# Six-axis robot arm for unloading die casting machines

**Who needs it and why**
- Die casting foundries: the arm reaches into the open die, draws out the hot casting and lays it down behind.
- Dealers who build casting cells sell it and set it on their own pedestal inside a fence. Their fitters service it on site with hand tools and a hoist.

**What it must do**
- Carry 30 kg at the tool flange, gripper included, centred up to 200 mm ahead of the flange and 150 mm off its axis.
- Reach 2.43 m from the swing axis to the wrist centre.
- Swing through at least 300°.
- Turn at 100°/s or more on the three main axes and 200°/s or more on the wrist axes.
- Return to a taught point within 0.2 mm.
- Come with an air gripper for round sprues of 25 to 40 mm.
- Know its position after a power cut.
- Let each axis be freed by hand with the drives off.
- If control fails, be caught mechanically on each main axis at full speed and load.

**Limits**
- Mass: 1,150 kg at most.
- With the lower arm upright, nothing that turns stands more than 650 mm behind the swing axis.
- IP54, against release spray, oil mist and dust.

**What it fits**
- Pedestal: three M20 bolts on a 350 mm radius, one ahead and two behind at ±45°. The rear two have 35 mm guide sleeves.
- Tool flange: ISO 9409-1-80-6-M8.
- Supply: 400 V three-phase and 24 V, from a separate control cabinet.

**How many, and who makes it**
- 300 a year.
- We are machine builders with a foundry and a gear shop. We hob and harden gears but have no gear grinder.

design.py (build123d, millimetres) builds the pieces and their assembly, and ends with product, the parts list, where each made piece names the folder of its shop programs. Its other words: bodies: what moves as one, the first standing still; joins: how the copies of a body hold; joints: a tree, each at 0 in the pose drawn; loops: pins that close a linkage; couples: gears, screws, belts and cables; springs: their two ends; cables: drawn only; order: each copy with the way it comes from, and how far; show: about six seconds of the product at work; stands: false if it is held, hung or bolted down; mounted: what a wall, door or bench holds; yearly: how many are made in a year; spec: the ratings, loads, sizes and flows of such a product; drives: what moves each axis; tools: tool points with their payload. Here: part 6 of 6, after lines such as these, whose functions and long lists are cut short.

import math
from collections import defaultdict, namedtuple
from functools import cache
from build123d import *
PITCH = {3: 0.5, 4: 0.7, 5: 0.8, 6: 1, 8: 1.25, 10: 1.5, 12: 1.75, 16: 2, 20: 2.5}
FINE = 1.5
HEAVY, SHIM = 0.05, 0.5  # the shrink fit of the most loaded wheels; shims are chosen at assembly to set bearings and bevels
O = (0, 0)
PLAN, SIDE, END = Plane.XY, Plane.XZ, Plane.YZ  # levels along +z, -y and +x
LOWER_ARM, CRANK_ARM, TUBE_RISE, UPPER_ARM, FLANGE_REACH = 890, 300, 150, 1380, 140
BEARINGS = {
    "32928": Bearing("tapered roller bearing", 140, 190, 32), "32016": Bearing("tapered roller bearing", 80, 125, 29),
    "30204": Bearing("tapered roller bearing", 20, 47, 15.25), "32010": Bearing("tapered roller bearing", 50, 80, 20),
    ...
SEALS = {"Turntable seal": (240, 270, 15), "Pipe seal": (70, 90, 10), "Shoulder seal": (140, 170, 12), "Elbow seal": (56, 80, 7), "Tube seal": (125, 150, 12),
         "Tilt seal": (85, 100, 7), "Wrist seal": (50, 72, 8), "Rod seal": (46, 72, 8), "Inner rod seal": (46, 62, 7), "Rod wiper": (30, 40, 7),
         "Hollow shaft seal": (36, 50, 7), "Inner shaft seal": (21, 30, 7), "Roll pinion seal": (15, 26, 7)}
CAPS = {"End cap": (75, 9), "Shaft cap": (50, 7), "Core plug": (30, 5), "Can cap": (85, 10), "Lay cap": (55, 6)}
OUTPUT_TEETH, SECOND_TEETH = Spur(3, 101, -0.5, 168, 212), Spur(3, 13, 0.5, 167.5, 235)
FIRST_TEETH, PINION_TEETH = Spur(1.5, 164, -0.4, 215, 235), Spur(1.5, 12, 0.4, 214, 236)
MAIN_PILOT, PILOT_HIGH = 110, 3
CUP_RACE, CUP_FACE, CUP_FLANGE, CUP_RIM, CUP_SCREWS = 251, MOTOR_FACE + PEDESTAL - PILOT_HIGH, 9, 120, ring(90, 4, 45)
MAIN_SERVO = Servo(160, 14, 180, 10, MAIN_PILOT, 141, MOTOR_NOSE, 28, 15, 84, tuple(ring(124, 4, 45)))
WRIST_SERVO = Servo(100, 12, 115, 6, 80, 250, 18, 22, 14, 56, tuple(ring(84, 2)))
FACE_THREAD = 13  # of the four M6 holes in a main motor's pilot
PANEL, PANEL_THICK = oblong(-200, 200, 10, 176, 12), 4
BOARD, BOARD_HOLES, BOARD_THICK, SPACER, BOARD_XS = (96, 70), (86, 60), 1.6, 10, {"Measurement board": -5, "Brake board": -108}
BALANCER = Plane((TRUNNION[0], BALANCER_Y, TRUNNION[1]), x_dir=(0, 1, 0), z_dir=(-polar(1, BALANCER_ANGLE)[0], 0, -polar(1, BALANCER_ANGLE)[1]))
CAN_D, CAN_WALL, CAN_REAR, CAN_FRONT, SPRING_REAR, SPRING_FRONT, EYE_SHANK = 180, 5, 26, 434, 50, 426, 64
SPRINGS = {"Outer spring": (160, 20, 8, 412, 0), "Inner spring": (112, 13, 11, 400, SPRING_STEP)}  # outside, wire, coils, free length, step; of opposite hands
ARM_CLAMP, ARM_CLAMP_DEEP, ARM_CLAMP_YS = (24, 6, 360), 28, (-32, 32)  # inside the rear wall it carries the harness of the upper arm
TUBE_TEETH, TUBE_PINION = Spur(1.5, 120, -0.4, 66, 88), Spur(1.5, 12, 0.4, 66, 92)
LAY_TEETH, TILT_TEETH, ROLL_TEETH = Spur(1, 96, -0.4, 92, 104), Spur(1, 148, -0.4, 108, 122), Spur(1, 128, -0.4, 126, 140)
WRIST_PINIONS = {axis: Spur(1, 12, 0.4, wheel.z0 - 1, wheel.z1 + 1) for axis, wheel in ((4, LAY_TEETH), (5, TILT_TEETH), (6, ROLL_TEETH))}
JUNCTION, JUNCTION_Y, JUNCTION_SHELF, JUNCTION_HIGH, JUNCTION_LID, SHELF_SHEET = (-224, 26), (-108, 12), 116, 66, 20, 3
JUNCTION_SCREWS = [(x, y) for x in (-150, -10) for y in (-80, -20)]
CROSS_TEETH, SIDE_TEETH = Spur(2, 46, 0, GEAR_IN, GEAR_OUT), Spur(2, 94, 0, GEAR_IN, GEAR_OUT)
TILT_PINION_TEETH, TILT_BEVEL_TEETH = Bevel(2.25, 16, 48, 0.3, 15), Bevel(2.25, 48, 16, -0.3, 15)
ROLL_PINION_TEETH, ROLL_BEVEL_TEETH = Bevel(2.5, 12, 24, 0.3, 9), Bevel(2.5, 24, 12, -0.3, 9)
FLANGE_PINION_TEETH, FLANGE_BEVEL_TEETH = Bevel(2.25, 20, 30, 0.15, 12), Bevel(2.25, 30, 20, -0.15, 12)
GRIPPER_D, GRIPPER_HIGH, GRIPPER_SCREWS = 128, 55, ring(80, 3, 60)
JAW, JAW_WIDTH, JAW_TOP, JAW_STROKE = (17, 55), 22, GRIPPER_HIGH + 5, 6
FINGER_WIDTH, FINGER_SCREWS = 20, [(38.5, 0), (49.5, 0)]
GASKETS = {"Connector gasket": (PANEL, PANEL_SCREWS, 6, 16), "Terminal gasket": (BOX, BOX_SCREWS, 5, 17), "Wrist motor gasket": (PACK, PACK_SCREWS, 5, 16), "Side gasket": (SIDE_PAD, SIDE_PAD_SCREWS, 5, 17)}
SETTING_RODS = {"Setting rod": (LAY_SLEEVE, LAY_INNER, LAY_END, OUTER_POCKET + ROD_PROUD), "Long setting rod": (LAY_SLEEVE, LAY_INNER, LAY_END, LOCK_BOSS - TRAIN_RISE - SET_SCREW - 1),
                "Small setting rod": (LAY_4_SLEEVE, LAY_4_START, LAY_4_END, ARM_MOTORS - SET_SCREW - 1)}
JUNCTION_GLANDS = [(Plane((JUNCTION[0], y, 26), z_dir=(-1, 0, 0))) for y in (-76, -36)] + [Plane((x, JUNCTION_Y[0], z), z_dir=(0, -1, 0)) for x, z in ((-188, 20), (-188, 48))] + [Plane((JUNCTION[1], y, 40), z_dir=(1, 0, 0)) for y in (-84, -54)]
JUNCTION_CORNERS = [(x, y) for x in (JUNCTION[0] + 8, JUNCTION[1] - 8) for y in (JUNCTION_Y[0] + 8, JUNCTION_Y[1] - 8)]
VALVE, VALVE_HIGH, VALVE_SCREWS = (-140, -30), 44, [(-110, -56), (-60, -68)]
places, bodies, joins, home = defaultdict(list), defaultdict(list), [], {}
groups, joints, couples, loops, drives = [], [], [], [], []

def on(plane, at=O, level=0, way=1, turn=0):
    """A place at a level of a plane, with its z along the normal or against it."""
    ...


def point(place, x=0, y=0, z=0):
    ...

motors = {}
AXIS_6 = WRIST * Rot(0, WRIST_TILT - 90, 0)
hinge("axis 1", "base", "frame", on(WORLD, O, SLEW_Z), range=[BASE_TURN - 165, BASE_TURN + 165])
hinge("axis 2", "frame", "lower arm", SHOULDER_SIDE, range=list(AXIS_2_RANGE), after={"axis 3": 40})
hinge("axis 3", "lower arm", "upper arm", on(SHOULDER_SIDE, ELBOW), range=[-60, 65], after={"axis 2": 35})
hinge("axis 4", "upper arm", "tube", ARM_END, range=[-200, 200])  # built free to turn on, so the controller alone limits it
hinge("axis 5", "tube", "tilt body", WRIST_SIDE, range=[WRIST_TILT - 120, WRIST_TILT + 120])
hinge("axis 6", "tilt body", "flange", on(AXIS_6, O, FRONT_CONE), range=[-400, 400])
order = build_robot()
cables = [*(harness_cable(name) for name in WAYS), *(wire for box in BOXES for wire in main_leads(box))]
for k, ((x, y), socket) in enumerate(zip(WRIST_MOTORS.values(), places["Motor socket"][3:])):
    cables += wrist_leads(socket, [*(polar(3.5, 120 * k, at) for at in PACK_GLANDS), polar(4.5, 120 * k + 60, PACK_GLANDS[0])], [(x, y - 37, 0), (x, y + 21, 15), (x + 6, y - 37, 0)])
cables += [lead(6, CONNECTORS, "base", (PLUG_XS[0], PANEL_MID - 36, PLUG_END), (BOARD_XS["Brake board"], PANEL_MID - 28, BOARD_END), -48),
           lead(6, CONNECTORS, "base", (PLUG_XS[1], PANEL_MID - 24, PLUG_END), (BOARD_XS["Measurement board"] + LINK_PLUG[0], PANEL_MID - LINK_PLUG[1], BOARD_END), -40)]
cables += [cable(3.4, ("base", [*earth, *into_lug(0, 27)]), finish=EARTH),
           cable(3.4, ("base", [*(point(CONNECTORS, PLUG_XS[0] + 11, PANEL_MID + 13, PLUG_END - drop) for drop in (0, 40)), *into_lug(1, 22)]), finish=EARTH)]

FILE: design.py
# ---------------------------------------------------------------- the product

ORANGE, GREY, STEEL, BLACKENED, ZINC = "#d9600f paint", "grey paint", "steel", "blackened steel", "zinc steel"
IRON, ALLOY, GEAR_STEEL, C45, MILD = "ductile iron", "alloy steel 42CrMo4", "case-hardening steel 16MnCr5", "steel C45", "mild steel S235"
MADE = [
    (IRON, ORANGE, ["Base", "Frame bottom", "Frame", "Gear cover", "Lower arm", "Crank", "Tie rod", "Balancer bracket", "Arm housing", "Wrist housing", "Tilt body"]),
    ("cast steel", ORANGE, ["Counterweight"]),  # too thick for this foundry's iron
    ("aluminium A356", ORANGE, ["Terminal box", "Wrist motor box", "Arm gear cover"]),
    ("aluminium 6061-T6", ORANGE, ["Hub cap", "Elbow cap", "Wrist cover", "Terminal lid", "Wrist motor lid", "Side cover", "Cross cap"]),
    (MILD, ORANGE, ["Floor plate", "Connector plate", "Can", "Can head", "Can end", "Tube", "Spindle", "Tube flange", "Buffer bracket"]),
    (MILD, BLACKENED, ["Cam rail"]),
    (MILD, ZINC, ["Harness plate", "Seal ring", "Pin washer", "Gripper plate", "Gripper finger"]),
    (IRON, STEEL, ["Piston"]),
    ("stainless steel 304", "stainless steel", ["Sync pointer", "Sync scale", "Sync plate"]),
    (MILD, GREY, ["Box bracket"]),
    (C45, "chrome", ["Piston rod"]),
    (C45, STEEL, ["Hub", "Cable pipe", "Eccentric sleeve", "Small eccentric sleeve", "Rod eye", "Pinion carrier", "Pinion cup", "Retaining ring", "Trunnion"]),
    (C45, ORANGE, ["Trunnion pin"]),
    (ALLOY, ORANGE, ["Rod pin"]),
    (ALLOY, STEEL, ["Stop pin", "Output shaft", "Elbow journal", "Hollow shaft", "Inner shaft", "Tool flange"]),
    (GEAR_STEEL, STEEL, ["Output wheel", "Lay shaft", "First wheel", "Motor pinion", "Long motor pinion", "Tube wheel", "Tube lay shaft", "Tube lay wheel", "Axis 4 pinion", "Axis 5 pinion", "Axis 6 pinion",
                         "Hollow shaft wheel", "Inner shaft wheel", "Tilt pinion", "Roll pinion", "Tilt bevel wheel", "Roll bevel wheel", "Cross pinion", "Tilt wheel", "Roll wheel",
                         "Flange pinion", "Flange bevel wheel", "Cross shaft"]),
    ("spring steel", BLACKENED, list(SPRINGS)),
    ("rubber NBR", "black rubber", [*GASKETS, "Buffer pad"]),
    ("FR4", "green plastic", list(BOARD_XS)),
    (C45, STEEL, list(SETTING_RODS)),
    (MILD, ZINC, ["Button guard", "Cable guide"]),
]
pieces = {name: {"folder": name.lower().replace(" ", "_"), "material": material, "finish": finish} for material, finish, names in MADE for name in names}


def thread(male, d, plane, at, top, floor, pitch=0):
    return {"male": male, "d": d, "pitch": pitch or PITCH[d], "from": point(on(plane, at, top)), "to": point(on(plane, at, floor))}


def buy(names, bought, material, finish, **more):
    pieces.update({name: {"bought": bought, "material": material, "finish": finish, **more} for name in names})


# Cap screws are of class 12.9, and every screw goes in with thread locker. Metal joints, plugs and threads that hold oil are laid in flange sealant
STANDARDS = {"Screw": "ISO4762", "Button screw": "ISO7380", "Countersunk screw": "ISO10642", "Set screw": "ISO4026", "Dowel": "ISO2338"}
for name in places:
    kind, _, size = name.rpartition(" ")
    if kind in STANDARDS:
        pieces[name] = {"bought": f"{STANDARDS[kind]} {size}", "finish": ZINC if kind in ("Button screw", "Countersunk screw") else BLACKENED}
    elif kind == "Key":
        buy([name], f"parallel key DIN 6885 A {size}", C45, STEEL)
    elif kind == "Shim":
        buy([name], f"shim ring {size}x{SHIM}", "steel DC01", STEEL)
for name, (d, width) in CAPS.items():
    buy([name], f"rubber-coated sealing cap {d} x {width}", "rubber NBR", ORANGE if name == "Lay cap" else "black rubber")
for name, (kind, bore, outside, width) in BEARINGS.items():
    buy([f"Bearing {name} inner", f"Bearing {name} outer"], f"{kind} {name}, {bore} x {outside} x {width}", "bearing steel 100Cr6", STEEL)
for name, (bore, outside, width) in SEALS.items():
    buy([name], f"shaft seal DIN 3760 {bore} x {outside} x {width}", "rubber NBR", "black rubber")
buy(["Slewing bearing inner", "Slewing bearing outer"], "crossed roller bearing XU160260, 191 x 329 x 46, with mounting holes", "bearing steel 100Cr6", STEEL)
for size, servo, motor, brake, grams in (("Main", MAIN_SERVO, "AC servo motor 400 V 4 kW, 13.5 Nm rated at 2800 rpm, 40 Nm peak, 4000 rpm at most, with PTC and shaft seal", "spring-applied holding brake 24 V 20 W 30 Nm", (11500, 3400)),
                                         ("Wrist", WRIST_SERVO, "AC servo motor 400 V 1.2 kW, 3.8 Nm rated at 3000 rpm, 11 Nm peak, 4000 rpm at most, with PTC and shaft seal", "spring-applied holding brake 24 V 12 W 6 Nm", (7200, 2600))):
    buy([f"{size} motor"], motor, STEEL, ORANGE, grams=grams[0], threads=[thread(False, 5, PLAN, at, servo.length, servo.length - 12) for at in servo.rear])
    buy([f"{size} motor rotor"], motor, STEEL, STEEL, grams=grams[1])
    buy([f"{size} brake", f"{size} brake disc"], brake, STEEL, BLACKENED)
pieces["Main motor"]["threads"] += [thread(False, 6, PLAN, at, -PILOT_HIGH, FACE_THREAD - PILOT_HIGH) for at in CUP_SCREWS]
buy(["Resolver stator", "Resolver rotor"], "brushless resolver size 21, 1 to 7 V, 10 kHz, ratio 0.5", STEEL, STEEL)
buy(["Spacer"], "hexagon spacer M3 x 10, male and female", "brass C360", "nickel", threads=[thread(True, 3, PLAN, O, 0, PANEL_THICK), thread(False, 3, PLAN, O, -SPACER, 7 - SPACER)])
buy(["Gripper"], "three-jaw gripper size 125 with its pneumatic cylinder, 6 bar, and grip-keeping spring", "aluminium 7075-T6", "aluminium",
    threads=[thread(False, 8, PLAN, at, 0, 16) for at in GRIPPER_SCREWS])
buy(["Gripper jaw"], pieces["Gripper"]["bought"], STEEL, BLACKENED, threads=[thread(False, 6, PLAN, at, JAW_TOP, JAW_TOP - 11) for at in FINGER_SCREWS])
buy(["Hose clamp"], "twin hose clamp for 8 mm, aluminium body", "aluminium 6061-T6", "dark grey paint")
buy(["Loop clamp"], "split harness clamp for eleven cables, rubber-lined", "aluminium 6061-T6", "aluminium")
buy(["Deck clamp"], "split cable clamp for 2 x 11 and 2 x 9 mm, rubber-lined", "aluminium 6061-T6", "dark grey paint")
buy(["Arm clamp"], "split cable clamp for 14, 12, 10 and 8 mm, rubber-lined", "aluminium 6061-T6", "aluminium", threads=[thread(False, 6, END, (y, 0), 0, -19) for y in ARM_CLAMP_YS])
buy(["Motor socket", "Motor plug"], "keyed round connectors size 17 on a twin socket: 630 V 20 A with brake pair and earth, and 12 signal poles", "PBT-GF30", "black plastic")
buy(["End stop"], "polyurethane stop buffer 70 x 45 x 60, 92 Shore A, on a steel base for an M10 screw", STEEL, "black rubber", grams=310)
buy(["Crank stop"], "polyurethane stop buffer 70 x 45 x 60, 75 Shore D, on a steel base for an M10 screw", STEEL, "black rubber", grams=310)
buy(["Guide ring"], "open cable bushing for a 60 mm hole", "TPU", "black plastic")
buy(["Guide strip"], "piston guide strip 9.7 x 1.5, bronze-filled", "PTFE", "brown plastic", flexible=True)
buy(["Rod wiper"], "rod wiper 30 x 40 x 7", "rubber NBR", "black rubber")
buy(["Seal sleeve"], "hardened and plunge-ground seal ring 115 x 125 x 20", "bearing steel 100Cr6", STEEL)
buy(["Cone spacer"], "bearing spacer ring 20 x 28 x 4, in steps of 0.01", C45, STEEL)
buy(["Vent plug"], "breather screw plug M20x1.5 with a membrane filter", STEEL, ZINC, threads=[thread(True, 20, PLAN, O, 0, -12, FINE)])
buy(["Cable gland"], "cable gland M20x1.5 IP68 with a split insert, which lets a plug pass", "brass C360", "nickel", threads=[thread(True, 20, PLAN, O, 0, -8, FINE)])
buy(["Oil plug"], "magnetic screw plug DIN 908 M20x1.5", STEEL, ZINC, threads=[thread(True, 20, PLAN, O, 0, -12, FINE)])
buy(["Connector"], "heavy-duty connector size 24 B, 500 V 35 A, keyed, with hood and an air module", "aluminium A380", GREY, grams=650)
buy(["Junction box"], "die-cast enclosure 250 x 120 x 86 IP67", "aluminium A380", "light grey paint",
    threads=[*(thread(False, 5, PLAN, at, 0, 8) for at in JUNCTION_SCREWS), *(thread(False, 4, PLAN, at, 8, 0) for at in VALVE_SCREWS),
             *(thread(False, 5, PLAN, at, JUNCTION_HIGH, JUNCTION_HIGH - 14) for at in JUNCTION_CORNERS), *(thread(False, 20, plane, O, 0, -4, FINE) for plane in JUNCTION_GLANDS)])
buy(["Junction box lid"], "lid 250 x 120 of that enclosure, with its seal", "aluminium A380", "light grey paint")
buy(["Rod bush"], "plain bush 30 x 36 x 30", "sintered bronze", "bronze")
buy(["Trunnion bush"], "flanged bush 30 x 36 x 36", "sintered bronze", "bronze")
buy(["Earth lug"], "crimp ring terminal M4, 6 mm2", "copper", "nickel")
buy(["Toothed washer"], "toothed lock washer DIN 6797 A 4.3", "spring steel", ZINC)
buy(["End washer"], "thick washer 8.4 x 30 x 3", STEEL, ZINC)
buy(["Cable bung"], "split cable grommet with strain relief, for eleven cables in a 60 mm hole", "rubber NBR", "black rubber")
buy(["Guide grommet"], "split cable grommet with strain relief, for 14, 12, 10 and 8 mm in a 66 x 22 slot", "rubber NBR", "black rubber")
buy(["Window grommet"], "oblong cable grommet 72 x 60", "rubber NBR", "black rubber")
buy(["Button boot"], "membrane cap for a push button behind a 20 mm hole", "silicone", "black rubber")
buy(["Flush plug"], "taper screw plug DIN 906 M12x1.5", STEEL, ZINC, threads=[thread(True, 12, PLAN, O, 0, -8, FINE)])
buy(["Silencer"], "pneumatic silencer M20x1.5", "PP", "#2a6fb0 plastic", threads=[thread(True, 20, PLAN, O, 0, -8, FINE)])
buy(["Valve"], "5/2 solenoid valve 24 V 2 W on its sub-base, with push-in fittings for 8 mm", "aluminium A380", "aluminium", grams=450)
pieces["Stud"] = {"bought": "ROD M16x50"}


def reduction(*pairs):
    return math.prod(wheel.teeth / pinion.teeth for pinion, wheel in pairs)


RATIOS = {**dict.fromkeys((1, 2, 3), reduction((PINION_TEETH, FIRST_TEETH), (SECOND_TEETH, OUTPUT_TEETH))), 4: reduction((WRIST_PINIONS[4], LAY_TEETH), (TUBE_PINION, TUBE_TEETH)),
          5: reduction((WRIST_PINIONS[5], TILT_TEETH), (TILT_PINION_TEETH, TILT_BEVEL_TEETH), (CROSS_TEETH, SIDE_TEETH)),
          6: reduction((WRIST_PINIONS[6], ROLL_TEETH), (ROLL_PINION_TEETH, ROLL_BEVEL_TEETH), (CROSS_TEETH, SIDE_TEETH), (FLANGE_PINION_TEETH, FLANGE_BEVEL_TEETH))}
SPEEDS = {1: 150, 2: 120, 3: 120, 4: 225, 5: 250, 6: 330}
CARRIED_BY = {3: "axis 2", 5: "axis 4", 6: "axis 5"}  # motor 6 turns with axis 4 as well
EFFICIENCY = 0.9
# The motors could give more than teeth and shafts bear, so the controller limits their current to these torques (rated, peak).
WRIST_LIMITS = {4: (270, 500), 5: (200, 400), 6: (70, 140)}
# At 2,100 Nm the output stage has 1,310 MPa on its flanks, or 1,500 with a face factor of 1.3, and 330 at its roots: it lasts. Moves of all three axes are planned within that.
# Axis 2 may draw more only at a crawl, to lift the loaded arm while its balancer is off; that gives 1,960 MPa with the factor, of the 2,400 that the flanks bear for a few cycles.
MAIN_LIMITS = {1: 2100, 2: 3600, 3: 2100}
for axis, ratio in RATIOS.items():
    rated, peak = WRIST_LIMITS.get(axis) or (round(13.5 * ratio * EFFICIENCY), MAIN_LIMITS[axis])
    drives.append({"joint": f"axis {axis}", "by": list(motors[axis]), "rated": rated, "peak": peak, "speed": SPEEDS[axis], "brake": True, **({"with": CARRIED_BY[axis]} if axis in CARRIED_BY else {})})
drives += [{"joint": f"jaw {k}", "by": ["Gripper-1", f"Gripper jaw-{k}"], "rated": 1000, "peak": 1300, "speed": 60, "brake": True} for k in (1, 2, 3)]


def pose(*angles, jaws=0):
    return {**{f"axis {k + 1}": angle for k, angle in enumerate(angles)}, **{f"jaw {k}": jaws * JAW_STROKE for k in (1, 2, 3)}}


product = {
    "name": "Six-axis industrial robot, 30 kg, 2.43 m reach",
    "yearly": 300,
    "pieces": pieces,
    "bodies": dict(bodies),
    "joins": joins,  # bearings, seals, caps, keys and dowels are pressed; wheels and motor pinions are shrunk on warm
    "joints": joints,
    "loops": loops,
    "couples": couples,
    "drives": drives,
    "springs": [{"copy": f"{name}-1", "from": ["piston", point(BALANCER.location, z=SPRING_REAR + step)], "to": ["balancer", point(BALANCER.location, z=SPRING_FRONT - step)]} for name, (*_, step) in SPRINGS.items()],
    "tools": [{"on": "Tool flange-1", "at": point(AXIS_6, z=FLANGE_REACH), "payload_kg": 30}],
    "cables": cables,
    "order": order,
    "show": [{"move": pose(-40, 40, -30, 0, 15, 0, jaws=1), "seconds": 1.2}, {"move": pose(-40, 40, -30, 0, 15, 0, jaws=-1), "seconds": 0.4},
             {"move": pose(-40, -15, 15, 90, 45, 90, jaws=-1), "seconds": 1.2}, {"move": pose(130, 45, 10, 0, 80, -180, jaws=-1), "seconds": 1.8},
             {"move": pose(130, 45, 10, 0, 80, -180, jaws=1), "seconds": 0.4}, {"move": pose(0, 0, 0, 0, 0, 0), "seconds": 1.5}],
    "stands": False,  # it works in a fenced cell, which guards its arms and crank
    "mounted": ["Base-1"],  # by three M20 bolts, which belong to the cell
    "spec": {"grams": 1_000_000, "volts": 400, "ip": 54, "mates": [["Tool flange-1", "PCD 80"]]},
}
